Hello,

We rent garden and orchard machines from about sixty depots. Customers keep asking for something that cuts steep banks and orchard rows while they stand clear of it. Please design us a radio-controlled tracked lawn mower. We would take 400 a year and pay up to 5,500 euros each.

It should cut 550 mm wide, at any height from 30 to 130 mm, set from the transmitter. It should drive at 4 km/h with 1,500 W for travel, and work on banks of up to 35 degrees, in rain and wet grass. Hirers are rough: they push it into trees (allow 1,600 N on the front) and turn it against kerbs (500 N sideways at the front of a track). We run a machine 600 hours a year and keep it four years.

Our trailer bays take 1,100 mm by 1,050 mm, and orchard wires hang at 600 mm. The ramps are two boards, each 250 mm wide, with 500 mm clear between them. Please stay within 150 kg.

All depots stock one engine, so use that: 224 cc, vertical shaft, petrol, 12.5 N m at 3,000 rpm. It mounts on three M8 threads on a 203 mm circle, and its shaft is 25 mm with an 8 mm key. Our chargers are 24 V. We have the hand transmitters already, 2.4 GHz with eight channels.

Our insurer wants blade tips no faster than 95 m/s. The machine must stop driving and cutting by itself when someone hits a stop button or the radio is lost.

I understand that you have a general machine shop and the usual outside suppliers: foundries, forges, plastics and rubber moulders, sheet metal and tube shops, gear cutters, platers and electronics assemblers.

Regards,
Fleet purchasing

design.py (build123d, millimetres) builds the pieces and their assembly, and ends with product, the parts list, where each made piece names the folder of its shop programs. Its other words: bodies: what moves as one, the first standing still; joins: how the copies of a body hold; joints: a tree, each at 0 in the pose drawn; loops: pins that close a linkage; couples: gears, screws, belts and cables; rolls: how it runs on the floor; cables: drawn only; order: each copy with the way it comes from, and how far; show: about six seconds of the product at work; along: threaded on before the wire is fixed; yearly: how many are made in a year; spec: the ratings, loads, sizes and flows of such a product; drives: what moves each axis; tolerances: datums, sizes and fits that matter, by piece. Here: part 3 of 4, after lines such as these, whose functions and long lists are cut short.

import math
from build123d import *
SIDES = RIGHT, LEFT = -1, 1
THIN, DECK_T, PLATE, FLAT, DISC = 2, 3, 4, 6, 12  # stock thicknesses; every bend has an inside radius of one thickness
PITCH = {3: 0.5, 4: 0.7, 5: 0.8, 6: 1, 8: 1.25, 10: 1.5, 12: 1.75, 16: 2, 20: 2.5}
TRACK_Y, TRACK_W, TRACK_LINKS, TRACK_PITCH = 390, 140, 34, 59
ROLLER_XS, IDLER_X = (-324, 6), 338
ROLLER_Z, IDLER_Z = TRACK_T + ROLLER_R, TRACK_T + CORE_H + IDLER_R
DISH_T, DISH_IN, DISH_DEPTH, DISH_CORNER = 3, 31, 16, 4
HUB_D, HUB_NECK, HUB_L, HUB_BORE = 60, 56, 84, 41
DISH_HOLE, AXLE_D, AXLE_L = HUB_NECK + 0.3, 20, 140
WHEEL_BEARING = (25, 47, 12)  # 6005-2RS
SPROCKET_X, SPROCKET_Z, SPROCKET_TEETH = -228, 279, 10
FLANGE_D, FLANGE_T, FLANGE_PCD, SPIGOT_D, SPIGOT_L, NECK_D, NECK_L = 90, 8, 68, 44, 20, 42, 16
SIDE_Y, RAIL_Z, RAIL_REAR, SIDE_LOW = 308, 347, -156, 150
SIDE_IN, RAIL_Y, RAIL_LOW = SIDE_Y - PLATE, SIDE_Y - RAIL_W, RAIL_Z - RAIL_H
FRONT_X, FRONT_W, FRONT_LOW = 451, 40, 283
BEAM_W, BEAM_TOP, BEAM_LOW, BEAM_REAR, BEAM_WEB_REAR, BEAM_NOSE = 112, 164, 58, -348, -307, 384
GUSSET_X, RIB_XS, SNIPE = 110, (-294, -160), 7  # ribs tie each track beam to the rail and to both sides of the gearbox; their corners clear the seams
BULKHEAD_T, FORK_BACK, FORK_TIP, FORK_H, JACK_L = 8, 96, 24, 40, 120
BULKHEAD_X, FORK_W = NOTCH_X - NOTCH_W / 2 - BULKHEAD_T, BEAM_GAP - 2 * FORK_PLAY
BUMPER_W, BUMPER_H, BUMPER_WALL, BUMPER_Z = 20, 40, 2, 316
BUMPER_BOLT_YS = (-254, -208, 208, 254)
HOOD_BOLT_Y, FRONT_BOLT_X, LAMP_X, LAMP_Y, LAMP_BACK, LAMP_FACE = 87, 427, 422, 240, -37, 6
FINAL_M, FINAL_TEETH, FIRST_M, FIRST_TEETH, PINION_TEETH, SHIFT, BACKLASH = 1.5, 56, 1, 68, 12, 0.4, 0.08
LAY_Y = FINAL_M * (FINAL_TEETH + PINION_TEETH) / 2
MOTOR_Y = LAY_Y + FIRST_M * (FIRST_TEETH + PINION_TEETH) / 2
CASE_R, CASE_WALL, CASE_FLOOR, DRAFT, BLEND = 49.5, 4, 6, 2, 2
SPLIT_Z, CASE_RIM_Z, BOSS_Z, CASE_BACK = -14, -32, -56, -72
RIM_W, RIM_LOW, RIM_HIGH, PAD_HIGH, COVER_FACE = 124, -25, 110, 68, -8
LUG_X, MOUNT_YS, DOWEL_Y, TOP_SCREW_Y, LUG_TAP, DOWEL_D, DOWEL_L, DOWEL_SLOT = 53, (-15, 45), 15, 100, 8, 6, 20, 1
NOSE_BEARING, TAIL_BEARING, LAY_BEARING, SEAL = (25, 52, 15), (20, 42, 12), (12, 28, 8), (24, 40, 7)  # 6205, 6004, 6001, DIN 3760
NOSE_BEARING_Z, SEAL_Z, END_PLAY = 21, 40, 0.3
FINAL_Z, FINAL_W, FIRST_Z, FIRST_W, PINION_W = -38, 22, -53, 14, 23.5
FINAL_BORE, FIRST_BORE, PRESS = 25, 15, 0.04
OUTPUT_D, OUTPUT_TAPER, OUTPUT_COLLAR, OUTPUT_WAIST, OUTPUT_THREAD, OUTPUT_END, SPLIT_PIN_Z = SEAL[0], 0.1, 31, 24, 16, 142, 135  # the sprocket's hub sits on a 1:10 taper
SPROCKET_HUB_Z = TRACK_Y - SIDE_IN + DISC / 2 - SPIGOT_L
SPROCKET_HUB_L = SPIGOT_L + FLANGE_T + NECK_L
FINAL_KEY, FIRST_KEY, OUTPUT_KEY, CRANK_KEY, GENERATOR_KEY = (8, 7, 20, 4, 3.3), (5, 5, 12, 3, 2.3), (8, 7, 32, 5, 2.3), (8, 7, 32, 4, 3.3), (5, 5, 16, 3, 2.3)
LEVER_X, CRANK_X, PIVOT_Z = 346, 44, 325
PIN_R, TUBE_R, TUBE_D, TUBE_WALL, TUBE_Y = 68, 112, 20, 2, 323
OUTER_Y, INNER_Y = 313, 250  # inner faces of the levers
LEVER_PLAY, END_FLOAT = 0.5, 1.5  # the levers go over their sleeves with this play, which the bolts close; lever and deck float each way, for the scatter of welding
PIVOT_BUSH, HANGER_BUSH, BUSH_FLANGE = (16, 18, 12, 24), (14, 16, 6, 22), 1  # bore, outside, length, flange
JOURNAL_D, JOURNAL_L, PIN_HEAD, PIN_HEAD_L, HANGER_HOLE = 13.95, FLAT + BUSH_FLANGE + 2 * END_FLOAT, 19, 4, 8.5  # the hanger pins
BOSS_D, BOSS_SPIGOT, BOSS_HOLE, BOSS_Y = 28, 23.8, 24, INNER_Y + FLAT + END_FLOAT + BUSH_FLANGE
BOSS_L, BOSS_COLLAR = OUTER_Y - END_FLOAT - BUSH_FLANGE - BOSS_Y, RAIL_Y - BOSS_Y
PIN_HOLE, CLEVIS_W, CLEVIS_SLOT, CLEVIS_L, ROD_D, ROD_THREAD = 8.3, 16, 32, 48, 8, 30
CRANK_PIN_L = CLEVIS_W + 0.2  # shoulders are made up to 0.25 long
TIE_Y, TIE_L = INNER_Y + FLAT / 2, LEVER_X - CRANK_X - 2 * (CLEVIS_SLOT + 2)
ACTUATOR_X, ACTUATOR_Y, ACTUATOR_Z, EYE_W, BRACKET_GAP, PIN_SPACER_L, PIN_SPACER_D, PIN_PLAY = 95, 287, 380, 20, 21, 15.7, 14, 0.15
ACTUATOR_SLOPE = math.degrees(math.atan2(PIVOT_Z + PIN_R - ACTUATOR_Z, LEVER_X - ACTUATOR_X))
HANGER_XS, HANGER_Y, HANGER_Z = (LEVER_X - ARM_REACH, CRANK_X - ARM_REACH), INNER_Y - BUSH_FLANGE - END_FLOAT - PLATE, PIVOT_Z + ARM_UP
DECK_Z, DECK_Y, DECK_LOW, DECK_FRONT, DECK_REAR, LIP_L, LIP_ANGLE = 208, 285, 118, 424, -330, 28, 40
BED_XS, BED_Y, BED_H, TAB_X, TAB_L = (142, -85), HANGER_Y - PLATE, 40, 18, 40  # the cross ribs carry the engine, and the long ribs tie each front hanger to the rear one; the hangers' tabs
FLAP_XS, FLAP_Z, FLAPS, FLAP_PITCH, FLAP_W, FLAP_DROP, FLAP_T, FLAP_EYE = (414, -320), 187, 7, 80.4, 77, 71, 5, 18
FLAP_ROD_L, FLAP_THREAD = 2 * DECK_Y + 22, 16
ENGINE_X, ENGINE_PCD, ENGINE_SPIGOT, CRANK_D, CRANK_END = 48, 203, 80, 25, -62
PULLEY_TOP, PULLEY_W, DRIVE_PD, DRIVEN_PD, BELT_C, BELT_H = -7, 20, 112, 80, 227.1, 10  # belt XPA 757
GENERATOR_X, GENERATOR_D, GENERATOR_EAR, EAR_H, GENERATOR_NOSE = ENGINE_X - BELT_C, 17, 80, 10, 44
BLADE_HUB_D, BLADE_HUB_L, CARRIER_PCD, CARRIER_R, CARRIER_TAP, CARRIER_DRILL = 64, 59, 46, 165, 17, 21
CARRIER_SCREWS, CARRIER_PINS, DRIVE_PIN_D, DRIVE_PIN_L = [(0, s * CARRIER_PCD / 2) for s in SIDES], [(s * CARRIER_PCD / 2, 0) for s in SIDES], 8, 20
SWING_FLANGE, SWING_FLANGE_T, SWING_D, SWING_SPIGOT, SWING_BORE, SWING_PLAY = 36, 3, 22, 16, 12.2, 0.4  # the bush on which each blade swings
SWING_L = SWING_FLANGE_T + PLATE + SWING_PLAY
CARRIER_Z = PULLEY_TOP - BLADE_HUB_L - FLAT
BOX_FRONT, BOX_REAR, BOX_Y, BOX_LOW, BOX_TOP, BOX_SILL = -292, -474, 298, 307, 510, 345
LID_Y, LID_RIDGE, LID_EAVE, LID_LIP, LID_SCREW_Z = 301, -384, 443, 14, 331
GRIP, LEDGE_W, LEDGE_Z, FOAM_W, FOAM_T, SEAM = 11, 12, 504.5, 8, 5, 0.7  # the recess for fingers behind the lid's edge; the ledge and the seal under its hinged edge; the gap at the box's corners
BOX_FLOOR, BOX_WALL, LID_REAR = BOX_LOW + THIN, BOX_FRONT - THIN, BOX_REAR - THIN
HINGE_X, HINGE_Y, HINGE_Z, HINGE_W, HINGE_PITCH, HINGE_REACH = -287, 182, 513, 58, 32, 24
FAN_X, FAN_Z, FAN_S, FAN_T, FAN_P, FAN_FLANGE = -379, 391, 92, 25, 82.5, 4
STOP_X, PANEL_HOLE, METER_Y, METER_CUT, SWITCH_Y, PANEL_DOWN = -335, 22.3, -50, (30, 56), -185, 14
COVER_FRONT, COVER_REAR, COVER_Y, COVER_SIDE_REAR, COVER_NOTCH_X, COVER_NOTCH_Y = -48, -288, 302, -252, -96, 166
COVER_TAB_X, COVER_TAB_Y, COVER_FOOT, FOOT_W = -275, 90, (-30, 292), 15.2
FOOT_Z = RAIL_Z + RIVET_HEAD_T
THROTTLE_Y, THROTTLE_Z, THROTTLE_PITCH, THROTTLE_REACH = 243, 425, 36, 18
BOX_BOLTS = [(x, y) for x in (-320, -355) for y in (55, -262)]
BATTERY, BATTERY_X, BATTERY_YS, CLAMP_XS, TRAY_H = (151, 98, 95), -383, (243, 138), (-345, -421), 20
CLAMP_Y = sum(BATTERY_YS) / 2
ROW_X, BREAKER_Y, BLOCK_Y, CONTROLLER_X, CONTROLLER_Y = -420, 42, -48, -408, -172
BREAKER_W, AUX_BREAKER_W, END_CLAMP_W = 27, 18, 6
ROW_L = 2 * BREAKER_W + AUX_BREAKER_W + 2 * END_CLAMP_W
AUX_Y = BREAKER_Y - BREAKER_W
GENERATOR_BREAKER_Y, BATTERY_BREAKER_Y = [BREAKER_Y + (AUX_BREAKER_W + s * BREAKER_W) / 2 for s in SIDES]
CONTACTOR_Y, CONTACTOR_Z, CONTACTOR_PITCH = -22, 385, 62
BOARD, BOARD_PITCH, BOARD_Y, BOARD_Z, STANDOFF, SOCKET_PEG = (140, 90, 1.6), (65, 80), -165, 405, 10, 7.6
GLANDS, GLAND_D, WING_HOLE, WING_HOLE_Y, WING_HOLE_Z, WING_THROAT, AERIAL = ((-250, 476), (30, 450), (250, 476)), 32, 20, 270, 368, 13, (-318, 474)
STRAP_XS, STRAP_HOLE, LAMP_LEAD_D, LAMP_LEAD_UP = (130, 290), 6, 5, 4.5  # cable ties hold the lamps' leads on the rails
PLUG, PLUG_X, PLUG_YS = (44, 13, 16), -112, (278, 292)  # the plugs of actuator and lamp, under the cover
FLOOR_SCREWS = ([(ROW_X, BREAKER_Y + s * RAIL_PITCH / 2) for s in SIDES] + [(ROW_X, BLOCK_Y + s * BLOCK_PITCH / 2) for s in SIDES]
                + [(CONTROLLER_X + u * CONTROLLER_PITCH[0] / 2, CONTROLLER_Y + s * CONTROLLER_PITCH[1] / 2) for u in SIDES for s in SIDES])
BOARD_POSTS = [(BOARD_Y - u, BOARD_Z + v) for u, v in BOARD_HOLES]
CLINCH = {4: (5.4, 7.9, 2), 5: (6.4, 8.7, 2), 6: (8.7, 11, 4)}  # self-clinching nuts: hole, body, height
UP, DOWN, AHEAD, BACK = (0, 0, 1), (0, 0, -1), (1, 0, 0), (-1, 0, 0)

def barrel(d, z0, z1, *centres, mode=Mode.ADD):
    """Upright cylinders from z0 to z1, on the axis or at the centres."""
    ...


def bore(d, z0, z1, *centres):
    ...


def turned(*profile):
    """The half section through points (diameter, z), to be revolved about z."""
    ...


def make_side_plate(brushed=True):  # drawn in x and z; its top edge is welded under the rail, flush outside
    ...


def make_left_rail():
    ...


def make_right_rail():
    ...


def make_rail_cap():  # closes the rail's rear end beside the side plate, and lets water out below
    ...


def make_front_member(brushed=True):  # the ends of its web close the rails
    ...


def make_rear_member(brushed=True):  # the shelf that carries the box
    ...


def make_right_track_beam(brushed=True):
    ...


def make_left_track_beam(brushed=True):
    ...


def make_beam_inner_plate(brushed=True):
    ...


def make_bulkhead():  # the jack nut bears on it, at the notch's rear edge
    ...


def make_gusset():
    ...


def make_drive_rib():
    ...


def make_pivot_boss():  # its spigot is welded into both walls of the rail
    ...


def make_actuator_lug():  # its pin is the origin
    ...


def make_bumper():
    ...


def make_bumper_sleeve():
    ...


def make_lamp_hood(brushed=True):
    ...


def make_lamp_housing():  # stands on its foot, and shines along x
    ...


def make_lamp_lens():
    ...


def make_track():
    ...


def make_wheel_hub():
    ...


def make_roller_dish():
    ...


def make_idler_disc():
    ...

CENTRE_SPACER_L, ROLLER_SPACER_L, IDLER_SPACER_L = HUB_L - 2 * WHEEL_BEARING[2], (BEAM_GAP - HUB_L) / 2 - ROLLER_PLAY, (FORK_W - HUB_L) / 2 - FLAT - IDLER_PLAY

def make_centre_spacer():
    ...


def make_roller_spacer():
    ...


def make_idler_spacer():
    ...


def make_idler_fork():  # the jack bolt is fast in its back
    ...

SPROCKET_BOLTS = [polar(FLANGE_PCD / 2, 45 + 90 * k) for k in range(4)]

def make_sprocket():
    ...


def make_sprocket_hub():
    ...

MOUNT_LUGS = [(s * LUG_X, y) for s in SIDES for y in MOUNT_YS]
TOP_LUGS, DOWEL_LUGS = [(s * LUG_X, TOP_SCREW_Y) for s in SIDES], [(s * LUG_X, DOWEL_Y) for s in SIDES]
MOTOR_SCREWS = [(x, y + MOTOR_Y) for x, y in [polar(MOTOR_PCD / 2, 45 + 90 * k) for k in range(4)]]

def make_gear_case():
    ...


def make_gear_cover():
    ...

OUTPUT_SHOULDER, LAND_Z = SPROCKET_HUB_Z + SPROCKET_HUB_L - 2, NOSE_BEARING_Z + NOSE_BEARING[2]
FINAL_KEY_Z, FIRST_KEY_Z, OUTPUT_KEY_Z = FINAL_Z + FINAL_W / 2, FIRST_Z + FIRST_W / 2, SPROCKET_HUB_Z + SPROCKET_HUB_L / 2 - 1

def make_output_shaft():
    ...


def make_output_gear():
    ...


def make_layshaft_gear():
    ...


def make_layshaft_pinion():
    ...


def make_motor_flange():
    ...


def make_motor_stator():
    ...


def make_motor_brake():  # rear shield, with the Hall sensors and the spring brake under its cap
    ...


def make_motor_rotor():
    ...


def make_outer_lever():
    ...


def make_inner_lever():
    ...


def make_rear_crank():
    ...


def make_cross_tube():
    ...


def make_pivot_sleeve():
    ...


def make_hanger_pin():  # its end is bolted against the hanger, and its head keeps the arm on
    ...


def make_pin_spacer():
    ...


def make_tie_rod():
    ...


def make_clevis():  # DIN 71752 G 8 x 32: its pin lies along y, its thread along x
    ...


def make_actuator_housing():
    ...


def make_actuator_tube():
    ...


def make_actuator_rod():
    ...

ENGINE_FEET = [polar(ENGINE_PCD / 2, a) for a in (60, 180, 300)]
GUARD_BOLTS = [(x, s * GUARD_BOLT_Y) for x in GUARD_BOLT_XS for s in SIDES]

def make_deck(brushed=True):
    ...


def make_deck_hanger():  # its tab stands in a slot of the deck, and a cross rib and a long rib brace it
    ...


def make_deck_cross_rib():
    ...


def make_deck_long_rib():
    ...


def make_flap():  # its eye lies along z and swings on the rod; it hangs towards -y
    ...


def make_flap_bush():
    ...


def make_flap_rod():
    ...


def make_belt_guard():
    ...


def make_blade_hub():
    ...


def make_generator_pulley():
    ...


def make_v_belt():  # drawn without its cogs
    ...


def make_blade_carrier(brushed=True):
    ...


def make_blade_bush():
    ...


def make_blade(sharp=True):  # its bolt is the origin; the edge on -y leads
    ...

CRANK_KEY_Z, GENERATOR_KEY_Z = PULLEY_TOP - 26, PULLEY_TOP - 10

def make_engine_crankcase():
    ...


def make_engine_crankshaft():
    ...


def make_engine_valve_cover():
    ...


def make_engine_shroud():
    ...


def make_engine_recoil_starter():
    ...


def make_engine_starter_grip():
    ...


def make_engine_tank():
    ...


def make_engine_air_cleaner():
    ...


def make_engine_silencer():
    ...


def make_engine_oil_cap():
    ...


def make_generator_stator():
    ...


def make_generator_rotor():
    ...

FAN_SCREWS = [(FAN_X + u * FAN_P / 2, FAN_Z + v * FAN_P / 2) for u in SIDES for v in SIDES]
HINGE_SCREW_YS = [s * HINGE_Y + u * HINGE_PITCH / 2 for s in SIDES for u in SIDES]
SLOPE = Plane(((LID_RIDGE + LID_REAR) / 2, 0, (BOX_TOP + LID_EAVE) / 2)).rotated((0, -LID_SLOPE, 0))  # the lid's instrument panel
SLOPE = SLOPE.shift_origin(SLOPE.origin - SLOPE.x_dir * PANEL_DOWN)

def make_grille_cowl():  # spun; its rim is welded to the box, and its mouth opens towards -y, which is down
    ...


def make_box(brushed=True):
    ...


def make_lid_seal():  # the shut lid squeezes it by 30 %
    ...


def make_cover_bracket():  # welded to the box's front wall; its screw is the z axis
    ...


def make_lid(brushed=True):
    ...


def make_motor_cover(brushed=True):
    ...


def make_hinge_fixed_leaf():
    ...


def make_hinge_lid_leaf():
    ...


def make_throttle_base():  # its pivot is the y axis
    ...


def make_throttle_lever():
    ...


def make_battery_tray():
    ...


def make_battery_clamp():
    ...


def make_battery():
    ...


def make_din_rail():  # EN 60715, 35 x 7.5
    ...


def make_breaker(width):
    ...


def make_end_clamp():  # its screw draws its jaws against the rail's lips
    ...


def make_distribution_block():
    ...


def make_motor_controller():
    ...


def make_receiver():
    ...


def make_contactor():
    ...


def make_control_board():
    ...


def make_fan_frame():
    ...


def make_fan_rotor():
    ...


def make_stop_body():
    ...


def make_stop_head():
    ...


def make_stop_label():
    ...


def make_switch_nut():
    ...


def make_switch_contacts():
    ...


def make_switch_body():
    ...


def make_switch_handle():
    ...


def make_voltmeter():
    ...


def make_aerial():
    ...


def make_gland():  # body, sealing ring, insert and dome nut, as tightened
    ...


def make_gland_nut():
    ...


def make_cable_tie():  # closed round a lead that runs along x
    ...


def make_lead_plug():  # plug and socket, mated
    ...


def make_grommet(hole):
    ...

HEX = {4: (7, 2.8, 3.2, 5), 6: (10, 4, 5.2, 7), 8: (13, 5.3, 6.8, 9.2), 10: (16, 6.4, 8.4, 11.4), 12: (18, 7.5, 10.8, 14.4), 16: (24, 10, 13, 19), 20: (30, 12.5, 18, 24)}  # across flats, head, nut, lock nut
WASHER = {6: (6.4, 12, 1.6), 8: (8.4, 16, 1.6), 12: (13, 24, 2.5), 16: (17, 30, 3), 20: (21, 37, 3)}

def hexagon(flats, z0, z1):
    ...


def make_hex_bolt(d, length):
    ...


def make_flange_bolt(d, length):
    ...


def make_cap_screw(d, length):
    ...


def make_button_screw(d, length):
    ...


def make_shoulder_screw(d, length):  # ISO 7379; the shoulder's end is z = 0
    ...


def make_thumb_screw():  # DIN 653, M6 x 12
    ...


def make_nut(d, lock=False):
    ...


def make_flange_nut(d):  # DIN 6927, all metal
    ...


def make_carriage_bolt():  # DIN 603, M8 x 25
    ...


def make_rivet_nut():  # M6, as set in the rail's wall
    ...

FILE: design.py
def make_castle_nut():  # DIN 935, M16
    flats, _, height, whole = HEX[16]
    with BuildPart() as nut:
        add(hexagon(flats, 0, height))
        barrel(22, height, whole)
        with PolarLocations(0, 3), Locations((0, 0, whole)):
            Box(flats, 4.5, 2 * (whole - height), mode=Mode.SUBTRACT)
        bore(16, 0, whole)
    return nut.part


def ring(outside, inside, height):
    with BuildPart() as piece:
        barrel(outside, 0, height)
        bore(inside, 0, height)
    return piece.part


def make_washer(d):
    return ring(WASHER[d][1], WASHER[d][0], WASHER[d][2])


def make_inner_ring(bearing):
    d, outside, width = bearing
    return ring(d + 0.32 * (outside - d), d, width)


def make_outer_ring(bearing):
    d, outside, width = bearing
    with BuildPart() as race:
        barrel(outside, 0, width)
        chamfer(race.edges().filter_by(GeomType.CIRCLE), 0.3)
        bore(d + 0.32 * (outside - d) + 0.6, 0, width)
    return race.part


def make_shaft_seal():
    d, outside, width = SEAL
    with BuildPart() as seal:
        revolve(turned((outside, 0.5), (outside, width), (d + 3, width), (d + 3, 5), (d, 2), (d + 3, 0.4), (d + 5, 0.4), (d + 5, 5), (outside - 4, 5), (outside - 4, 0), (outside - 1, 0)), Axis.Z)
    return seal.part


def make_bush(bush):  # the flange stands on z = 0
    d, outside, length, flange = bush
    end = BUSH_FLANGE - length
    with BuildPart() as piece:
        revolve(turned((d, BUSH_FLANGE), (flange, BUSH_FLANGE), (flange, 0), (outside, 0), (outside, end + 0.6), (outside - 0.4, end), (d, end)), Axis.Z)
    return piece.part


def make_key(key):  # lies along z, and stands on x = 0
    width, height, length, _, _ = key
    with BuildPart() as piece:
        with BuildSketch(Plane.YZ):
            SlotOverall(length, width, rotation=90)
        extrude(amount=height)
    return piece.part


def make_pin(d, length):
    with BuildPart() as pin:
        barrel(d, 0, length)
        chamfer(pin.edges().filter_by(GeomType.CIRCLE), 0.1 * d)
    return pin.part


def make_clinch_nut(d):
    hole, body, height = CLINCH[d]
    with BuildPart() as nut:
        barrel(body, 0, height)
        barrel(hole, -0.9, 0)
        bore(d, -0.9, height)
    return nut.part


# ---------------------------------------------------------------- places; of two copies the first is on the right
def facing(way, *points):
    """Places whose z axis points that way."""
    return [Plane(point, z_dir=way).location for point in points]


def outward(x, y, z):
    """A place on each side, at half width y: its z axis points outward and its y axis up."""
    return [Plane((x, s * y, z), (-s, 0, 0), (0, s, 0)).location for s in SIDES]


def upright(x, y, z, t):
    """The places of two like plates, t thick, whose inner faces are at half width y."""
    return [Plane.XZ.location * Pos(x, z, -s * (y + t / 2) - t / 2) for s in SIDES]


def athwart(x, y, z, way=1):
    """The places of two like plates across the machine, at half width y: their x axes point outward, or inward if way is -1."""
    return [Plane((x - s * way * PLATE / 2, s * y, z), (0, s * way, 0), (s * way, 0, 0)).location for s in SIDES]


def on(places, *moves):
    return [place * move for place in places for move in moves]


def over(z, *centres):
    return [Pos(x, y, z) for x, y in centres or [(0, 0)]]


def under(z, *centres):
    return [Pos(x, y, z) * Rot(0, 180, 0) for x, y in centres or [(0, 0)]]


def on_key(key, d, z):
    return Pos(d / 2 - key[3], 0, z)


ROLLERS, IDLERS = [place for x in ROLLER_XS for place in outward(x, TRACK_Y, ROLLER_Z)], outward(IDLER_X, TRACK_Y, IDLER_Z)
WHEELS = ROLLERS + IDLERS
WHEEL_BEARINGS = on(WHEELS, *over(CENTRE_SPACER_L / 2), *under(-CENTRE_SPACER_L / 2))
GEARBOXES = outward(SPROCKET_X, SIDE_IN, SPROCKET_Z)
HALF_TOOTH = 180 / PINION_TEETH
ROTOR_TURN = HALF_TOOTH + (90 - HALF_TOOTH) % (360 / FIRST_TEETH) * FIRST_TEETH / PINION_TEETH  # its teeth stand in the gaps of the layshaft's gear
LAYSHAFTS, MOTORS = on(GEARBOXES, Pos(0, LAY_Y) * Rot(0, 0, HALF_TOOTH)), on(GEARBOXES, Pos(0, MOTOR_Y, CASE_BACK))
LAY_BEARINGS = on(LAYSHAFTS, *over(BOSS_Z - LAY_BEARING[2]), *over(SPLIT_Z))
SPROCKET_FACE, NUT_SEAT = SPROCKET_HUB_Z + SPIGOT_L - DISC, SPROCKET_HUB_Z + SPROCKET_HUB_L
PIN_Z, SIDE_PLATES = PIVOT_Z + PIN_R, upright(0, SIDE_IN, 0, PLATE)
JACKS = facing(AHEAD, *[(0, s * TRACK_Y, IDLER_Z) for s in SIDES])
PIVOTS = [place for x in (LEVER_X, CRANK_X) for place in outward(x, 0, PIVOT_Z)]
HANGER_PINS = [place for x in HANGER_XS for place in outward(x, 0, HANGER_Z)]
LEVER_PINS, CRANK_PINS, ANCHOR_PINS = outward(LEVER_X, 0, PIN_Z), outward(CRANK_X, 0, PIN_Z), outward(ACTUATOR_X, ACTUATOR_Y, ACTUATOR_Z)
ACTUATORS = [Pos(ACTUATOR_X, s * ACTUATOR_Y, ACTUATOR_Z) * Rot(0, -ACTUATOR_SLOPE, 0) for s in SIDES]
CLEVISES = [Pos(x, s * TIE_Y, PIN_Z) * Rot(0, 0, turn) for x, turn in ((LEVER_X, 180), (CRANK_X, 0)) for s in SIDES]
ENGINE, GENERATOR = Pos(ENGINE_X, 0, DECK_Z), Pos(GENERATOR_X, 0, DECK_Z)
BLADES = [ENGINE * Rot(0, 0, 90 * s) * Pos(CARRIER_R, 0, CARRIER_Z) for s in SIDES]
FLAP_RODS = [Plane((x, 0, FLAP_Z), (s, 0, 0), (0, -s, 0)).location for x, s in zip(FLAP_XS, (1, -1))]
FLAP_EYES = on(FLAP_RODS, *[Pos(0, 0, (k - FLAPS // 2) * FLAP_PITCH) for k in range(FLAPS)])
HINGES = [Pos(HINGE_X, s * HINGE_Y, HINGE_Z) for s in SIDES]
THROTTLE = Pos(COVER_FRONT + THROTTLE_REACH, THROTTLE_Y, THROTTLE_Z)
STOP, SWITCH, METER = Pos(STOP_X, 0, BOX_TOP + 1), SLOPE.location * Pos(0, SWITCH_Y), SLOPE.location * Pos(0, METER_Y)
FAN = Plane((FAN_X, THIN - BOX_Y, FAN_Z), AHEAD, (0, 1, 0)).location
CONTROLLER, RECEIVER = Pos(CONTROLLER_X, CONTROLLER_Y, BOX_FLOOR), Pos(CONTROLLER_X, CONTROLLER_Y, BOX_FLOOR + 42)
CONTACTOR, CONTROL_BOARD = Plane((BOX_WALL, CONTACTOR_Y, CONTACTOR_Z), UP, BACK).location, Plane((BOX_FRONT - STANDOFF, BOARD_Y, BOARD_Z), (0, -1, 0), BACK).location
CONTACTOR_FEET = [(0, s * CONTACTOR_PITCH / 2) for s in SIDES]
BATTERY_TOP, RAIL_UNDER, DECK_UNDER = BOX_FLOOR + THIN + BATTERY[2], RAIL_Z - PLATE, DECK_Z - DECK_T
HOOD_BOLTS, LAMPS, COVER_FEET, COVER_TABS, GENERATOR_EARS = [[(x, s * y) for s in SIDES] for x, y in ((FRONT_BOLT_X, HOOD_BOLT_Y), (LAMP_X, LAMP_Y), COVER_FOOT, (COVER_TAB_X, COVER_TAB_Y), (GENERATOR_X, GENERATOR_EAR))]

if __name__ == "__main__":
    inner_plate, bulkhead, gusset, pivot_boss, actuator_lug = make_beam_inner_plate(), make_bulkhead(), make_gusset(), make_pivot_boss(), make_actuator_lug()
    lamp_housing, lamp_lens, track, wheel_hub, roller_dish, idler_disc = make_lamp_housing(), make_lamp_lens(), make_track(), make_wheel_hub(), make_roller_dish(), make_idler_disc()
    centre_spacer, roller_spacer, idler_spacer, idler_fork = make_centre_spacer(), make_roller_spacer(), make_idler_spacer(), make_idler_fork()
    sprocket, sprocket_hub, gear_case, gear_cover, output_shaft = make_sprocket(), make_sprocket_hub(), make_gear_case(), make_gear_cover(), make_output_shaft()
    output_gear, layshaft_gear, layshaft_pinion, shaft_seal = make_output_gear(), make_layshaft_gear(), make_layshaft_pinion(), make_shaft_seal()
    motor_flange, motor_stator, motor_brake, motor_rotor = make_motor_flange(), make_motor_stator(), make_motor_brake(), make_motor_rotor()
    outer_lever, inner_lever, rear_crank, pivot_sleeve, pin_spacer = make_outer_lever(), make_inner_lever(), make_rear_crank(), make_pivot_sleeve(), make_pin_spacer()
    tie_rod, clevis, actuator_housing, actuator_tube, actuator_rod = make_tie_rod(), make_clevis(), make_actuator_housing(), make_actuator_tube(), make_actuator_rod()

    deck_hanger, flap, flap_rod, blade, fixed_leaf, lid_leaf = make_deck_hanger(), make_flap(), make_flap_rod(), make_blade(), make_hinge_fixed_leaf(), make_hinge_lid_leaf()
    side_plate, battery, gland, switch_nut, switch_contacts = make_side_plate(), make_battery(), make_gland(), make_switch_nut(), make_switch_contacts()
    assembly = Compound(children=[
        SIDE_PLATES[0] * side_plate,  # Right side plate-1
        SIDE_PLATES[1] * side_plate,  # Left side plate-1
        Location() * make_right_rail(),  # Right rail-1
        Location() * make_left_rail(),  # Left rail-1
        *[place * make_rail_cap() for place in athwart(RAIL_REAR - PLATE / 2, SIDE_IN, RAIL_LOW, -1)],  # Rail cap
        Location() * make_front_member(),  # Front member-1
        Location() * make_rear_member(),  # Rear member-1
        Location() * make_right_track_beam(),  # Right track beam-1
        Location() * make_left_track_beam(),  # Left track beam-1
        *[place * inner_plate for place in upright(0, TRACK_Y - BEAM_W / 2, 0, PLATE)],  # Beam inner plate
        *[Pos(BULKHEAD_X, s * TRACK_Y, IDLER_Z) * Plane.YZ.location * bulkhead for s in SIDES],  # Bulkhead
        *[place * gusset for place in athwart(GUSSET_X, SIDE_Y, BEAM_TOP)],  # Gusset
        *[place * make_drive_rib() for x in RIB_XS for place in athwart(x, SIDE_Y, BEAM_TOP)],  # Drive rib
        *[place * pivot_boss for place in on(PIVOTS, *over(BOSS_Y))],  # Pivot boss
        *[place * actuator_lug for place in on(ANCHOR_PINS, *over(BRACKET_GAP / 2), *under(-BRACKET_GAP / 2))],  # Actuator lug
        Pos(FRONT_X + BUMPER_W / 2, 0, BUMPER_Z) * make_bumper(),  # Bumper-1
        *[place * make_bumper_sleeve() for place in facing(AHEAD, *[(FRONT_X, y, BUMPER_Z) for y in BUMPER_BOLT_YS])],  # Bumper sleeve
        *[place * make_flange_bolt(10, 40) for place in facing(AHEAD, *[(FRONT_X + BUMPER_W, y, BUMPER_Z) for y in BUMPER_BOLT_YS])],  # Bumper bolt
        *[place * make_nut(10, True) for place in facing(BACK, *[(FRONT_X - PLATE, y, BUMPER_Z) for y in BUMPER_BOLT_YS])],  # Bumper nut
        Location() * make_lamp_hood(),  # Lamp hood-1
        *[place * make_flange_bolt(10, 25) for place in over(RAIL_Z + THIN, *HOOD_BOLTS)],  # Hood bolt
        *[place * make_nut(10, True) for place in under(RAIL_UNDER, *HOOD_BOLTS)],  # Hood nut
        *[place * lamp_housing for place in over(RAIL_Z, *LAMPS)],  # Lamp housing
        *[place * lamp_lens for place in over(RAIL_Z, *LAMPS)],  # Lamp lens
        *[place * make_flange_bolt(8, 16) for place in under(RAIL_UNDER, *LAMPS)],  # Lamp bolt

        *[Pos(0, s * TRACK_Y, 0) * track for s in SIDES],  # Track
        *[place * wheel_hub for place in ROLLERS],  # Roller hub
        *[place * wheel_hub for place in IDLERS],  # Idler hub
        *[place * roller_dish for place in on(ROLLERS, *over(DISH_IN), *under(-DISH_IN))],  # Roller dish
        *[place * idler_disc for place in on(IDLERS, *over(-DISC / 2))],  # Idler disc
        *[place * make_outer_ring(WHEEL_BEARING) for place in WHEEL_BEARINGS],  # Wheel bearing outer ring
        *[place * make_inner_ring(WHEEL_BEARING) for place in WHEEL_BEARINGS],  # Wheel bearing inner ring
        *[place * centre_spacer for place in on(WHEELS, *over(-CENTRE_SPACER_L / 2))],  # Centre spacer
        *[place * roller_spacer for place in on(ROLLERS, *over(HUB_L / 2), *under(-HUB_L / 2))],  # Roller spacer
        *[place * idler_spacer for place in on(IDLERS, *over(HUB_L / 2), *under(-HUB_L / 2))],  # Idler spacer
        *[Pos(IDLER_X, s * TRACK_Y, IDLER_Z) * idler_fork for s in SIDES],  # Idler fork
        *[place * make_washer(AXLE_D) for place in on(WHEELS, *over(BEAM_W / 2))],  # Axle washer
        *[place * make_hex_bolt(AXLE_D, AXLE_L) for place in on(WHEELS, *over(BEAM_W / 2 + WASHER[AXLE_D][2]))],  # Axle bolt
        *[place * make_nut(AXLE_D, True) for place in on(WHEELS, *under(-BEAM_W / 2))],  # Axle nut
        *[place * make_hex_bolt(12, JACK_L) for place in on(JACKS, *over(IDLER_X - FORK_BACK + FLAT))],  # Jack bolt
        *[place * make_nut(12) for place in on(JACKS, *under(IDLER_X - FORK_BACK))],  # Fork nut
        *[place * make_nut(12) for place in on(JACKS, *over(BULKHEAD_X + BULKHEAD_T))],  # Jack nut
        *[place * make_nut(12) for place in on(JACKS, *over(BULKHEAD_X + BULKHEAD_T + HEX[12][2]))],  # Jack lock nut

        *[place * gear_case for place in GEARBOXES],  # Gear case
        *[place * gear_cover for place in GEARBOXES],  # Gear cover
        *[place * make_pin(DOWEL_D, DOWEL_L) for place in on(GEARBOXES, *over(SPLIT_Z - DOWEL_L / 2, *DOWEL_LUGS))],  # Dowel
        *[place * make_button_screw(6, 20) for place in on(GEARBOXES, *over(COVER_FACE, *TOP_LUGS))],  # Gear cover screw
        *[place * make_flange_bolt(8, 35) for place in on(GEARBOXES, *over(PLATE, *MOUNT_LUGS))],  # Gearbox bolt
        *[place * output_shaft for place in GEARBOXES],  # Output shaft
        *[place * output_gear for place in on(GEARBOXES, *over(FINAL_Z))],  # Output gear
        *[place * make_key(FINAL_KEY) for place in on(GEARBOXES, on_key(FINAL_KEY, FINAL_BORE, FINAL_KEY_Z))],  # Output gear key
        *[place * make_outer_ring(NOSE_BEARING) for place in on(GEARBOXES, *over(NOSE_BEARING_Z))],  # Nose bearing outer ring
        *[place * make_inner_ring(NOSE_BEARING) for place in on(GEARBOXES, *over(NOSE_BEARING_Z))],  # Nose bearing inner ring
        *[place * make_outer_ring(TAIL_BEARING) for place in on(GEARBOXES, *under(BOSS_Z))],  # Tail bearing outer ring
        *[place * make_inner_ring(TAIL_BEARING) for place in on(GEARBOXES, *under(BOSS_Z))],  # Tail bearing inner ring
        *[place * shaft_seal for place in on(GEARBOXES, *over(SEAL_Z))],  # Shaft seal
        *[place * layshaft_pinion for place in LAYSHAFTS],  # Layshaft pinion
        *[place * layshaft_gear for place in on(LAYSHAFTS, *over(FIRST_Z))],  # Layshaft gear
        *[place * make_key(FIRST_KEY) for place in on(LAYSHAFTS, on_key(FIRST_KEY, FIRST_BORE, FIRST_KEY_Z))],  # Layshaft key
        *[place * make_outer_ring(LAY_BEARING) for place in LAY_BEARINGS],  # Layshaft bearing outer ring
        *[place * make_inner_ring(LAY_BEARING) for place in LAY_BEARINGS],  # Layshaft bearing inner ring
        *[place * motor_flange for place in MOTORS],  # Motor flange
        *[place * motor_stator for place in MOTORS],  # Motor stator
        *[place * motor_brake for place in MOTORS],  # Motor brake
        *[place * motor_rotor for place in on(MOTORS, Rot(0, 0, ROTOR_TURN))],  # Motor rotor
        *[place * make_cap_screw(6, 16) for place in on(GEARBOXES, *over(CASE_BACK + CASE_FLOOR, *MOTOR_SCREWS))],  # Motor screw
        *[place * sprocket_hub for place in on(GEARBOXES, *over(SPROCKET_HUB_Z))],  # Sprocket hub
        *[place * sprocket for place in on(GEARBOXES, *over(SPROCKET_FACE))],  # Sprocket
        *[place * make_flange_bolt(8, 20) for place in on(GEARBOXES, *under(SPROCKET_FACE, *SPROCKET_BOLTS))],  # Sprocket bolt
        *[place * make_key(OUTPUT_KEY) for place in on(GEARBOXES, on_key(OUTPUT_KEY, OUTPUT_D, OUTPUT_KEY_Z))],  # Sprocket key
        *[place * make_washer(OUTPUT_THREAD) for place in on(GEARBOXES, *over(NUT_SEAT))],  # Sprocket washer
        *[place * make_castle_nut() for place in on(GEARBOXES, *over(NUT_SEAT + WASHER[OUTPUT_THREAD][2]))],  # Castle nut
        *[place * make_pin(4, 24) for place in on(GEARBOXES, *facing(AHEAD, (-12, 0, SPLIT_PIN_Z)))],  # Spring pin

        *[place * make_bush(PIVOT_BUSH) for place in on(PIVOTS, *over(BOSS_Y + BOSS_L), *under(BOSS_Y))],  # Pivot bush
        *[place * pivot_sleeve for place in on(PIVOTS, *over(INNER_Y + FLAT))],  # Pivot sleeve
        *[place * outer_lever for place in upright(LEVER_X, OUTER_Y, PIVOT_Z, FLAT)],  # Outer lever
        *[place * inner_lever for place in upright(LEVER_X, INNER_Y, PIVOT_Z, FLAT)],  # Inner lever
        Pos(LEVER_X, 0, PIVOT_Z + TUBE_R) * Rot(90, 0, 0) * make_cross_tube(),  # Cross tube-1
        *[place * rear_crank for place in upright(CRANK_X, INNER_Y, PIVOT_Z, FLAT)],  # Rear crank
        *[place * make_washer(12) for place in on(PIVOTS[2:], *over(OUTER_Y - LEVER_PLAY))],  # Pivot washer
        *[place * make_hex_bolt(12, 90) for place in on(PIVOTS[:2], *over(OUTER_Y + FLAT)) + on(PIVOTS[2:], *over(OUTER_Y - LEVER_PLAY + WASHER[12][2]))],  # Pivot bolt
        *[place * make_nut(12, True) for place in on(PIVOTS, *under(INNER_Y))],  # Pivot nut
        *[Pos((LEVER_X + CRANK_X) / 2, s * TIE_Y, PIN_Z) * Rot(0, 90, 0) * tie_rod for s in SIDES],  # Tie rod
        *[place * clevis for place in CLEVISES],  # Clevis
        *[place * make_nut(8) for place in on(CLEVISES, *facing(AHEAD, (CLEVIS_L, 0, 0)))],  # Clevis lock nut
        *[place * make_hex_bolt(8, 90) for place in on(LEVER_PINS, *over(OUTER_Y + FLAT))],  # Lever pin
        *[place * pin_spacer for place in on(LEVER_PINS, *under(OUTER_Y), *over(TIE_Y + CLEVIS_W / 2 + PIN_PLAY))],  # Pin spacer
        *[place * make_shoulder_screw(8, CRANK_PIN_L) for place in on(CRANK_PINS, *over(TIE_Y - CRANK_PIN_L / 2))],  # Crank pin
        *[place * make_washer(6) for place in on(CRANK_PINS, *under(TIE_Y - CRANK_PIN_L / 2))],  # Crank pin washer
        *[place * make_nut(6, True) for place in on(CRANK_PINS, *under(TIE_Y - CRANK_PIN_L / 2 - WASHER[6][2]))],  # Crank pin nut
        *[place * make_hex_bolt(8, 40) for place in on(ANCHOR_PINS, *under(-BRACKET_GAP / 2 - PLATE))],  # Anchor pin
        *[place * make_nut(8, True) for place in on(LEVER_PINS, *under(TIE_Y - CLEVIS_W / 2)) + on(ANCHOR_PINS, *over(BRACKET_GAP / 2 + PLATE))],  # Pin nut
        *[place * actuator_housing for place in ACTUATORS],  # Actuator housing
        *[place * actuator_tube for place in ACTUATORS],  # Actuator tube
        *[place * actuator_rod for place in ACTUATORS],  # Actuator rod
        *[place * make_bush(HANGER_BUSH) for place in on(HANGER_PINS, *under(INNER_Y))],  # Hanger bush
        *[place * make_hanger_pin() for place in on(HANGER_PINS, *over(HANGER_Y + PLATE))],  # Hanger pin
        *[place * make_flange_bolt(8, 16) for place in on(HANGER_PINS, *under(HANGER_Y))],  # Hanger screw

        Location() * make_deck(),  # Deck-1
        *[place * deck_hanger for x in HANGER_XS for place in upright(x, HANGER_Y, HANGER_Z, PLATE)],  # Deck hanger
        *[Pos(x - PLATE / 2, 0, DECK_Z) * Plane.YZ.location * make_deck_cross_rib() for x in BED_XS],  # Deck cross rib
        *[place * make_deck_long_rib() for place in upright(sum(BED_XS) / 2, BED_Y, DECK_Z, PLATE)],  # Deck long rib
        *[place * flap_rod for place in FLAP_RODS],  # Flap rod
        *[place * flap for place in FLAP_EYES],  # Flap
        *[place * make_flap_bush() for place in FLAP_EYES],  # Flap bush
        *[place * make_nut(8, True) for place in on(FLAP_RODS, *over(DECK_Y), *under(-DECK_Y))],  # Flap rod nut
        ENGINE * make_engine_crankcase(),  # Engine crankcase-1
        ENGINE * make_engine_crankshaft(),  # Engine crankshaft-1
        ENGINE * make_engine_valve_cover(),  # Engine valve cover-1
        ENGINE * make_engine_shroud(),  # Engine shroud-1
        ENGINE * make_engine_recoil_starter(),  # Engine recoil starter-1
        ENGINE * make_engine_starter_grip(),  # Engine starter grip-1
        ENGINE * make_engine_tank(),  # Engine tank-1
        ENGINE * make_engine_air_cleaner(),  # Engine air cleaner-1
        ENGINE * make_engine_silencer(),  # Engine silencer-1
        ENGINE * make_engine_oil_cap(),  # Engine oil cap-1
        *[place * make_flange_bolt(8, 20) for place in on([ENGINE], *under(-DECK_T, *ENGINE_FEET))],  # Engine bolt
        ENGINE * on_key(CRANK_KEY, CRANK_D, CRANK_KEY_Z) * make_key(CRANK_KEY),  # Crankshaft key-1
        ENGINE * Pos(0, 0, PULLEY_TOP) * make_blade_hub(),  # Blade hub-1
        *[place * make_pin(DRIVE_PIN_D, DRIVE_PIN_L) for place in on([ENGINE], *over(CARRIER_Z, *CARRIER_PINS))],  # Carrier pin
        ENGINE * Pos(0, 0, CARRIER_Z) * make_blade_carrier(),  # Blade carrier-1
        ENGINE * under(CARRIER_Z)[0] * make_flange_bolt(10, 40),  # Centre bolt-1
        *[place * make_flange_bolt(8, 20) for place in on([ENGINE], *under(CARRIER_Z, *CARRIER_SCREWS))],  # Carrier bolt
        *[place * blade for place in on(BLADES, *over(SWING_FLANGE_T - SWING_L))],  # Blade
        *[place * make_blade_bush() for place in BLADES],  # Blade bush
        *[place * make_hex_bolt(12, 30) for place in on(BLADES, *under(-SWING_L))],  # Blade bolt
        *[place * make_flange_nut(12) for place in on(BLADES, *over(FLAT))],  # Blade nut
        GENERATOR * make_generator_stator(),  # Generator stator-1
        GENERATOR * make_generator_rotor(),  # Generator rotor-1
        *[place * make_carriage_bolt() for place in under(DECK_UNDER, *GENERATOR_EARS)],  # Generator bolt
        *[place * make_flange_nut(8) for place in over(DECK_Z + EAR_H, *GENERATOR_EARS)],  # Generator nut
        GENERATOR * on_key(GENERATOR_KEY, GENERATOR_D, GENERATOR_KEY_Z) * make_key(GENERATOR_KEY),  # Generator key-1
        GENERATOR * Pos(0, 0, PULLEY_TOP) * make_generator_pulley(),  # Generator pulley-1
        GENERATOR * under(PULLEY_TOP - PULLEY_W)[0] * make_washer(12),  # Pulley washer-1
        GENERATOR * under(PULLEY_TOP - PULLEY_W - WASHER[12][2])[0] * make_nut(12),  # Pulley nut-1
        ENGINE * Pos(0, 0, PULLEY_TOP - PULLEY_W / 2) * make_v_belt(),  # V-belt-1
        Location() * make_belt_guard(),  # Belt guard-1
        *[place * make_clinch_nut(6) for place in over(DECK_Z, *GUARD_BOLTS)],  # Deck clinch nut
        *[place * make_flange_bolt(6, 12) for place in under(DECK_UNDER - THIN, *GUARD_BOLTS)],  # Guard bolt

        Location() * make_box(),  # Box-1
        *[place * make_grille_cowl() for place in outward(FAN_X, BOX_Y, FAN_Z)],  # Grille cowl
        *[place * make_flange_bolt(8, 20) for place in over(BOX_FLOOR, *BOX_BOLTS)],  # Box bolt
        *[place * make_nut(8, True) for place in under(BOX_LOW - PLATE, *BOX_BOLTS)],  # Box nut
        *[place * make_clinch_nut(4) for place in under(BOX_LOW, *FLOOR_SCREWS) + on([CONTACTOR], *under(-THIN, *CONTACTOR_FEET))],  # Box clinch nut
        *[place * ring(4.2, 3, STANDOFF) for place in facing(BACK, *[(BOX_FRONT, y, z) for y, z in BOARD_POSTS])],  # Standoff
        *[place * gland for place in facing(AHEAD, *[(BOX_FRONT, y, z) for y, z in GLANDS])],  # Gland
        *[place * make_gland_nut() for place in facing(BACK, *[(BOX_WALL, y, z) for y, z in GLANDS])],  # Gland nut
        *[Pos(x, s * ACTUATOR_Y, RAIL_Z) * make_cable_tie() for x in STRAP_XS for s in SIDES],  # Cable tie
        *[Pos(PLUG_X, s * PLUG_YS[0], RAIL_Z) * make_lead_plug() for s in SIDES],  # Actuator plug
        *[Pos(PLUG_X, s * PLUG_YS[1], RAIL_Z) * make_lead_plug() for s in SIDES],  # Lamp plug
        Pos(BOX_FRONT - LEDGE_W + FOAM_W / 2, 0, LEDGE_Z) * make_lid_seal(),  # Lid seal-1
        Location() * make_lid(),  # Lid-1
        *[place * fixed_leaf for place in HINGES],  # Hinge fixed leaf
        *[place * lid_leaf for place in HINGES],  # Hinge lid leaf
        *[place * make_clinch_nut(5) for place in facing(BACK, *[(BOX_WALL, y, HINGE_Z - HINGE_REACH) for y in HINGE_SCREW_YS])],  # Hinge clinch nut
        *[place * make_button_screw(5, 12) for place in facing(AHEAD, *[(HINGE_X + 2, y, HINGE_Z - HINGE_REACH) for y in HINGE_SCREW_YS])],  # Hinge screw
        *[place * make_button_screw(5, 8) for place in under(BOX_TOP - THIN, *[(HINGE_X - HINGE_REACH, y) for y in HINGE_SCREW_YS])],  # Lid screw
        facing(AHEAD, (BOX_REAR + THIN, 0, LID_SCREW_Z))[0] * make_clinch_nut(6),  # Sill clinch nut-1
        facing(BACK, (LID_REAR, 0, LID_SCREW_Z))[0] * make_thumb_screw(),  # Thumb screw-1
        Location() * make_motor_cover(),  # Motor cover-1
        *[place * make_grommet(WING_HOLE) for place in facing(AHEAD, *[(COVER_FRONT, s * WING_HOLE_Y, WING_HOLE_Z) for s in SIDES])],  # Wing grommet
        *[place * make_cover_bracket() for place in over(BOX_TOP - THIN, *COVER_TABS)],  # Cover bracket
        *[place * make_clinch_nut(6) for place in under(BOX_TOP - 2 * THIN, *COVER_TABS)],  # Cover clinch nut
        *[place * make_button_screw(6, 12) for place in over(BOX_TOP, *COVER_TABS)],  # Cover tab bolt
        *[place * make_flange_bolt(6, 16) for place in over(FOOT_Z + THIN, *COVER_FEET)],  # Cover foot bolt
        *[place * make_rivet_nut() for place in over(RAIL_Z, *COVER_FEET)],  # Cover foot nut
        THROTTLE * make_throttle_base(),  # Throttle base-1
        THROTTLE * make_throttle_lever(),  # Throttle lever-1
        *[place * make_button_screw(5, 8) for place in facing(BACK, *[(COVER_FRONT - THIN, THROTTLE_Y, THROTTLE_Z + s * THROTTLE_PITCH / 2) for s in SIDES])],  # Throttle screw

        Pos(BATTERY_X, CLAMP_Y, BOX_FLOOR) * make_battery_tray(),  # Battery tray-1
        *[Pos(BATTERY_X, y, BOX_FLOOR + THIN) * battery for y in BATTERY_YS],  # Battery
        Pos(BATTERY_X, CLAMP_Y, BATTERY_TOP) * make_battery_clamp(),  # Battery clamp-1
        *[Pos(x, CLAMP_Y, BATTERY_TOP + DECK_T) * make_hex_bolt(6, 120) for x in CLAMP_XS],  # Battery bolt
        *[place * make_nut(6, True) for place in under(BOX_LOW - PLATE, (CLAMP_XS[0], CLAMP_Y)) + under(BOX_LOW, (CLAMP_XS[1], CLAMP_Y))],  # Battery nut
        Pos(ROW_X, BREAKER_Y, BOX_FLOOR) * make_din_rail(),  # DIN rail-1
        *[Pos(ROW_X, y, BOX_FLOOR) * make_breaker(BREAKER_W) for y in (GENERATOR_BREAKER_Y, BATTERY_BREAKER_Y)],  # Circuit breaker
        Pos(ROW_X, AUX_Y, BOX_FLOOR) * make_breaker(AUX_BREAKER_W),  # Auxiliary breaker-1
        *[Pos(ROW_X, BREAKER_Y + s * (ROW_L - END_CLAMP_W) / 2, BOX_FLOOR) * make_end_clamp() for s in SIDES],  # End clamp
        Pos(ROW_X, BLOCK_Y, BOX_FLOOR) * make_distribution_block(),  # Distribution block-1
        CONTROLLER * make_motor_controller(),  # Motor controller-1
        RECEIVER * make_receiver(),  # Receiver-1
        CONTACTOR * make_contactor(),  # Contactor-1
        *[place * make_button_screw(4, 10) for place in over(BOX_FLOOR + 1, *FLOOR_SCREWS[:2]) + over(BOX_FLOOR + 5, *FLOOR_SCREWS[2:]) + on([CONTACTOR], *over(5, *CONTACTOR_FEET)) + on([RECEIVER], *over(5, (-36, 0), (36, 0)))],  # Unit screw
        CONTROL_BOARD * make_control_board(),  # Control board-1
        *[place * make_cap_screw(3, 6) for place in facing(BACK, *[(BOX_FRONT - STANDOFF - BOARD[2], y, z) for y, z in BOARD_POSTS])],  # Board screw
        FAN * make_fan_frame(),  # Fan frame-1
        FAN * make_fan_rotor(),  # Fan rotor-1
        *[place * make_button_screw(4, 35) for place in facing((0, -1, 0), *[(x, -BOX_Y, z) for x, z in FAN_SCREWS])],  # Fan screw
        *[place * make_nut(4, True) for place in facing((0, 1, 0), *[(x, THIN + FAN_T - BOX_Y, z) for x, z in FAN_SCREWS])],  # Fan nut
        facing((0, 1, 0), (AERIAL[0], BOX_Y, AERIAL[1]))[0] * make_aerial(),  # Aerial-1
        facing((0, -1, 0), (AERIAL[0], BOX_Y - THIN, AERIAL[1]))[0] * make_nut(6),  # Aerial nut-1
        STOP * Pos(0, 0, -1) * make_stop_label(),  # Stop button label-1
        STOP * make_stop_body(),  # Stop button body-1
        STOP * make_stop_head(),  # Stop button head-1
        STOP * under(-1 - THIN)[0] * switch_nut,  # Stop button nut-1
        STOP * switch_contacts,  # Stop button contacts-1
        SWITCH * make_switch_body(),  # Main switch body-1
        SWITCH * make_switch_handle(),  # Main switch handle-1
        SWITCH * under(-THIN)[0] * switch_nut,  # Main switch nut-1
        SWITCH * switch_contacts,  # Main switch contacts-1
        METER * make_voltmeter(),  # Voltmeter-1
    ])

# ---------------------------------------------------------------- the product
SIDE_NAMES = ("right", "left")
FRAME, FOLDED = "steel S355", "steel S355MC"  # the welded frame's flat and turned pieces and rails, and its folded sheets
STEEL, SHEET, BLACK, CREAM, ZINC, GOLD = "mild steel S235", "steel DC01", "#1a1d26 paint", "#cfcba8 paint", "zinc steel", "brass"
MOTOR = "brushless DC motor 24 V 750 W 3000 rpm, 2.4 N m, with Hall encoder, 4 N m spring brake and pinion shaft"
ACTUATOR = "linear actuator 24 V, 2000 N, 50 mm stroke, 6 mm/s, self-locking, with end switches set to 212 and 258 between pins"
PETROL_ENGINE = "vertical-shaft petrol engine 224 cc, 4 kW, 12.5 N m, governed to 3000 rpm, recoil and 24 V electric start, 25 mm keyed shaft"
DYNAMO = "permanent-magnet generator 28 V 2000 W at 4200 rpm, with rectifier and regulator"
LAMP, HINGE, LEVER = "LED work lamp 24 V 18 W, IP67, foot tapped M8", "torque hinge 58 x 70, 4 N m, for M5", "throttle lever with friction pivot, for a Bowden cable, M5 brass inserts"
STOP_BUTTON = "mushroom emergency stop switch for a 22 mm hole, 38 mm head, twist release, 1 NO + 1 NC, 10 A"
INLINE_PLUG = "sealed inline plug and socket, 2 poles, 12 A, IP67, with push-in foot for a 6 mm hole"
MAIN_SWITCH, COOLING_FAN = "rotary on-off switch for a 22 mm hole, maintained, 2 NO, 10 A", "axial fan 92 x 92 x 25, 24 V 3 W, 87 m3/h"


def made(name, material=STEEL, finish=BLACK, *threads):
    return {name: {"folder": name.lower().replace(" ", "_"), "material": material, "finish": finish, **({"threads": list(threads)} if threads else {})}}


def bought(name, title, material, finish, grams, *threads, **words):
    return {name: {"bought": title, "material": material, "finish": finish, "grams": grams, **({"threads": list(threads)} if threads else {}), **words}}


def standard(title, *names, finish=ZINC):
    return {name: {"bought": title, "finish": finish} for name in names}


def thread(male, d, start, end, pitch=None):
    return {"male": male, "d": d, "pitch": pitch or PITCH[d], "from": list(start), "to": list(end)}


def tapped(d, z0, z1, *centres):
    return [thread(False, d, (x, y, z0), (x, y, z1)) for x, y in centres or [(0, 0)]]


def bolts(title, d, length, *names, threaded=None, finish=ZINC):
    grams, run = round(0.0062 * d * d * (length + 2.7 * d)), thread(True, d, (0, 0, (threaded or length - PITCH[d]) - length), (0, 0, -length))
    return {name: bought(name, title.format(d, length), "steel, class 8.8", finish, grams, run)[name] for name in names}


def key(name, sizes):
    return bought(name, "parallel key {} x {} x {}, round-ended, to DIN 6885".format(*sizes), "steel C45", "steel", round(0.0075 * math.prod(sizes[:3])))


def bearing(name, number, sizes, grams):
    title = "sealed deep-groove ball bearing {}-2RS, {} x {} x {}".format(number, *sizes)
    return {**bought(name + " outer ring", title, "steel 100Cr6", "steel", round(0.7 * grams)), **bought(name + " inner ring", title, "steel 100Cr6", "steel", round(0.3 * grams))}


def each(names, *numbers):
    """The copies with these numbers, of one name or of several that commas part."""
    return [f"{name}-{n}" for name in names.split(", ") for n in numbers or [1]]


def first(names, count):
    return each(names, *range(1, count + 1))


FLANGE_BOLT, HEX_BOLT = "hex flange bolt M{} x {}, class 8.8, zinc plated, DIN 6921, with thread-lock patch", "hex bolt M{} x {}, class 8.8, zinc plated, ISO 4014"
FLANGE_NUT = "all-metal flange lock nut M{}, class 10, zinc plated, DIN 6927"
ENGINE_PARTS = "Engine crankcase, Engine valve cover, Engine shroud, Engine recoil starter, Engine starter grip, Engine tank, Engine air cleaner, Engine silencer, Engine oil cap"
rod_ends = lambda length, run: [thread(True, ROD_D, (0, 0, s * length / 2), (0, 0, s * (length / 2 - run))) for s in SIDES]

# Every other screw and plain nut in metal is put in with medium thread lock; the thumb screw, the cover's screws, the jack nuts and the lock nuts of jacks and clevises go in dry.
# Axle nuts are tightened to 120 N m and pivot nuts to 45 N m: their spacers and sleeves don't bear the bolts' full torque.
PIECES = {
    "Right side plate": made("Side plate", FRAME)["Side plate"], "Left side plate": made("Side plate", FRAME)["Side plate"], **made("Right rail", FRAME), **made("Left rail", FRAME), **made("Rail cap", FRAME), **made("Drive rib", FRAME),
    **made("Front member", FOLDED), **made("Rear member", FOLDED), **made("Right track beam", FOLDED), **made("Left track beam", FOLDED), **made("Beam inner plate", FRAME),
    **made("Bulkhead", FRAME), **made("Gusset", FRAME), **made("Pivot boss", FRAME), **made("Actuator lug", FRAME), **made("Bumper"), **made("Bumper sleeve", STEEL, ZINC), **made("Lamp hood", SHEET),
    "Roller hub": made("Wheel hub", STEEL, CREAM)["Wheel hub"], "Idler hub": made("Wheel hub")["Wheel hub"], **made("Roller dish", SHEET, CREAM), **made("Idler disc"), **made("Idler fork"),
    **made("Centre spacer", STEEL, ZINC), **made("Roller spacer", STEEL, ZINC), **made("Idler spacer", STEEL, ZINC),
    **made("Sprocket", "steel C45"), **made("Sprocket hub", "steel C45", "blackened steel", *tapped(8, SPIGOT_L, SPIGOT_L + FLANGE_T, *SPROCKET_BOLTS)),
    **made("Gear case", "aluminium A356", BLACK, *tapped(LUG_TAP, SPLIT_Z, CASE_RIM_Z, *MOUNT_LUGS), *tapped(6, SPLIT_Z, CASE_RIM_Z, *TOP_LUGS)), **made("Gear cover", "aluminium A356", BLACK),
    **made("Output shaft", "alloy steel 42CrMo4", "steel", thread(True, OUTPUT_THREAD, (0, 0, OUTPUT_END), (0, 0, OUTPUT_SHOULDER + 4))),
    **made("Output gear", "case-hardening steel 16MnCr5", "steel"), **made("Layshaft gear", "case-hardening steel 16MnCr5", "steel"), **made("Layshaft pinion", "case-hardening steel 16MnCr5", "steel"),
    **made("Outer lever"), **made("Inner lever"), **made("Rear crank"), **made("Cross tube"), **made("Pivot sleeve", "steel C45", ZINC), **made("Pin spacer", STEEL, ZINC),
    **made("Tie rod", STEEL, ZINC, *rod_ends(TIE_L, ROD_THREAD)), **made("Hanger pin", "steel C45", ZINC, *tapped(8, 0, JOURNAL_L + PIN_HEAD_L)),
    **made("Deck"), **made("Deck hanger"), **made("Deck cross rib"), **made("Deck long rib"), **made("Flap", "rubber EPDM", "#23262e rubber"), **made("Flap rod", STEEL, ZINC, *rod_ends(FLAP_ROD_L, FLAP_THREAD)),
    **made("Belt guard", SHEET), **made("Blade hub", "steel C45", "blackened steel", *tapped(8, -BLADE_HUB_L, CARRIER_TAP - BLADE_HUB_L, *CARRIER_SCREWS)),
    **made("Generator pulley", "steel C45", "blackened steel"), **made("Blade carrier", STEEL, ZINC), **made("Blade", "alloy steel 42CrMo4", "blackened steel"),
    **made("Blade bush", "alloy steel 42CrMo4", "blackened steel"), **made("Flap bush", "acetal (POM)", "black plastic"), **made("Cover bracket", SHEET),
    **made("Box", SHEET), **made("Grille cowl", SHEET), **made("Lid", SHEET), **made("Motor cover", SHEET), **made("Battery tray", SHEET), **made("Battery clamp"), **made("Control board", "FR4", "green plastic"),

    **bought("Track", f"rubber track {TRACK_W} x {TRACK_PITCH} x {TRACK_LINKS} with steel cores", "rubber", "#25272e rubber", 9000),
    **bought("Motor flange", MOTOR, "aluminium", BLACK, 350, *tapped(6, 0, -13, *[(x, y - MOTOR_Y) for x, y in MOTOR_SCREWS])), **bought("Motor stator", MOTOR, "steel", BLACK, 2700),
    **bought("Motor brake", MOTOR, "aluminium", "#2b3550 paint", 1000), **bought("Motor rotor", MOTOR, "steel", "steel", 1500),
    **bought("Actuator housing", ACTUATOR, "aluminium", "#c9ccd2 paint", 750), **bought("Actuator tube", ACTUATOR, "aluminium", "aluminium", 200), **bought("Actuator rod", ACTUATOR, "stainless steel", "chrome", 200),
    **bought("Engine crankcase", PETROL_ENGINE, "aluminium", "#6d7480 paint", 10700, *tapped(8, 0, 20, *ENGINE_FEET)), **bought("Engine crankshaft", PETROL_ENGINE, "steel", "steel", 700, *tapped(10, CRANK_END, CRANK_END + 34)),
    **bought("Engine valve cover", PETROL_ENGINE, "aluminium", "aluminium", 200), **bought("Engine shroud", PETROL_ENGINE, "PP", "#1b2030 plastic", 600), **bought("Engine recoil starter", PETROL_ENGINE, "steel", BLACK, 700),
    **bought("Engine starter grip", PETROL_ENGINE, "PP", "black plastic", 40), **bought("Engine tank", PETROL_ENGINE, "HDPE", "black plastic", 600), **bought("Engine air cleaner", PETROL_ENGINE, "PP", "black plastic", 400),
    **bought("Engine silencer", PETROL_ENGINE, "steel", "blackened steel", 1000), **bought("Engine oil cap", PETROL_ENGINE, "PA6", "#3a4258 plastic", 20),
    **bought("Generator stator", DYNAMO, "aluminium", "aluminium", 4650),
    **bought("Generator rotor", DYNAMO, "steel", "steel", 250, thread(True, 12, (0, 0, PULLEY_TOP - PULLEY_W + 1), (0, 0, PULLEY_TOP - PULLEY_W - 14))),
    **bought("V-belt", "cogged narrow V-belt XPA 757, 12.7 x 10", "rubber", "black rubber", 80, flexible=True),
    **bought("Lamp housing", LAMP, "aluminium", BLACK, 220, *tapped(8, 0, 16)), **bought("Lamp lens", LAMP, "PC", "clear", 20),
    **bought("Hinge fixed leaf", HINGE, "zinc", BLACK, 70),
    **bought("Hinge lid leaf", HINGE, "zinc", BLACK, 70, *tapped(5, -3, 4.5, *[(-HINGE_REACH, s * HINGE_PITCH / 2) for s in SIDES])),
    **bought("Throttle base", LEVER, "PA6", "black plastic", 35, *[thread(False, 5, (-THROTTLE_REACH, 0, s * THROTTLE_PITCH / 2), (8 - THROTTLE_REACH, 0, s * THROTTLE_PITCH / 2)) for s in SIDES]),
    **bought("Throttle lever", LEVER, "PA6", "#c8141e plastic", 20),
    **bought("Battery", "sealed lead-acid battery 12 V 12 Ah, 151 x 98 x 95", "ABS", "#303236 plastic", 3800), **bought("DIN rail", "DIN rail 35 x 7.5, EN 60715, 86 long", "steel", ZINC, 28),
    **bought("Circuit breaker", "DC circuit breaker 80 A, 1 pole, 27 wide, for DIN rail", "PA6", "white plastic", 160),
    **bought("Auxiliary breaker", "DC circuit breaker 16 A, 1 pole, 18 wide, for DIN rail", "PA6", "white plastic", 110),
    **bought("End clamp", "screw end clamp for DIN rail 35, 6 wide", "PA6", "grey plastic", 9), **bought("Distribution block", "distribution block 125 A, 2 poles, covered", "PA6", "grey plastic", 160),
    **bought("Motor controller", "two-channel brushless motor controller 24 V, 2 x 40 A lasting, 2 x 80 A peak, Hall inputs, brake outputs", "aluminium", "aluminium", 850, *tapped(4, 42, 32, (-36, 0), (36, 0))),
    **bought("Receiver", "radio receiver 2.4 GHz, 8 channels, 5 V, with fail-safe", "ABS", "black plastic", 45), **bought("Contactor", "DC contactor 100 A, coil 24 V 4 W", "PA6", "black plastic", 300),
    **bought("Aerial", "puck aerial 2.4 GHz, 36 x 14, with M6 bulkhead stud", "ABS", "black plastic", 20, thread(True, 6, (0, 0, -1), (0, 0, -11))),
    **bought("Fan frame", COOLING_FAN, "PBT-GF30", "black plastic", 65), **bought("Fan rotor", COOLING_FAN, "PBT-GF30", "black plastic", 35),
    **bought("Stop button label", "yellow backing disc 60 mm for a 22 mm stop button", "PVC", "#f2c81e plastic", 3),
    **bought("Stop button body", STOP_BUTTON, "PA6", "#e8b820 plastic", 15, thread(True, 22, (0, 0, -1), (0, 0, -13), 1.5)), **bought("Stop button head", STOP_BUTTON, "PA6", "#d8201e plastic", 15),
    **bought("Stop button nut", STOP_BUTTON, "PA6", "black plastic", 2, thread(False, 22, (0, 0, 0), (0, 0, 6), 1.5)), **bought("Stop button contacts", STOP_BUTTON, "PA6", "grey plastic", 28),
    **bought("Main switch body", MAIN_SWITCH, "PA6", "chrome", 12, thread(True, 22, (0, 0, -1), (0, 0, -13), 1.5)), **bought("Main switch handle", MAIN_SWITCH, "PA6", "black plastic", 5),
    **bought("Main switch nut", MAIN_SWITCH, "PA6", "black plastic", 2, thread(False, 22, (0, 0, 0), (0, 0, 6), 1.5)), **bought("Main switch contacts", MAIN_SWITCH, "PA6", "grey plastic", 28),
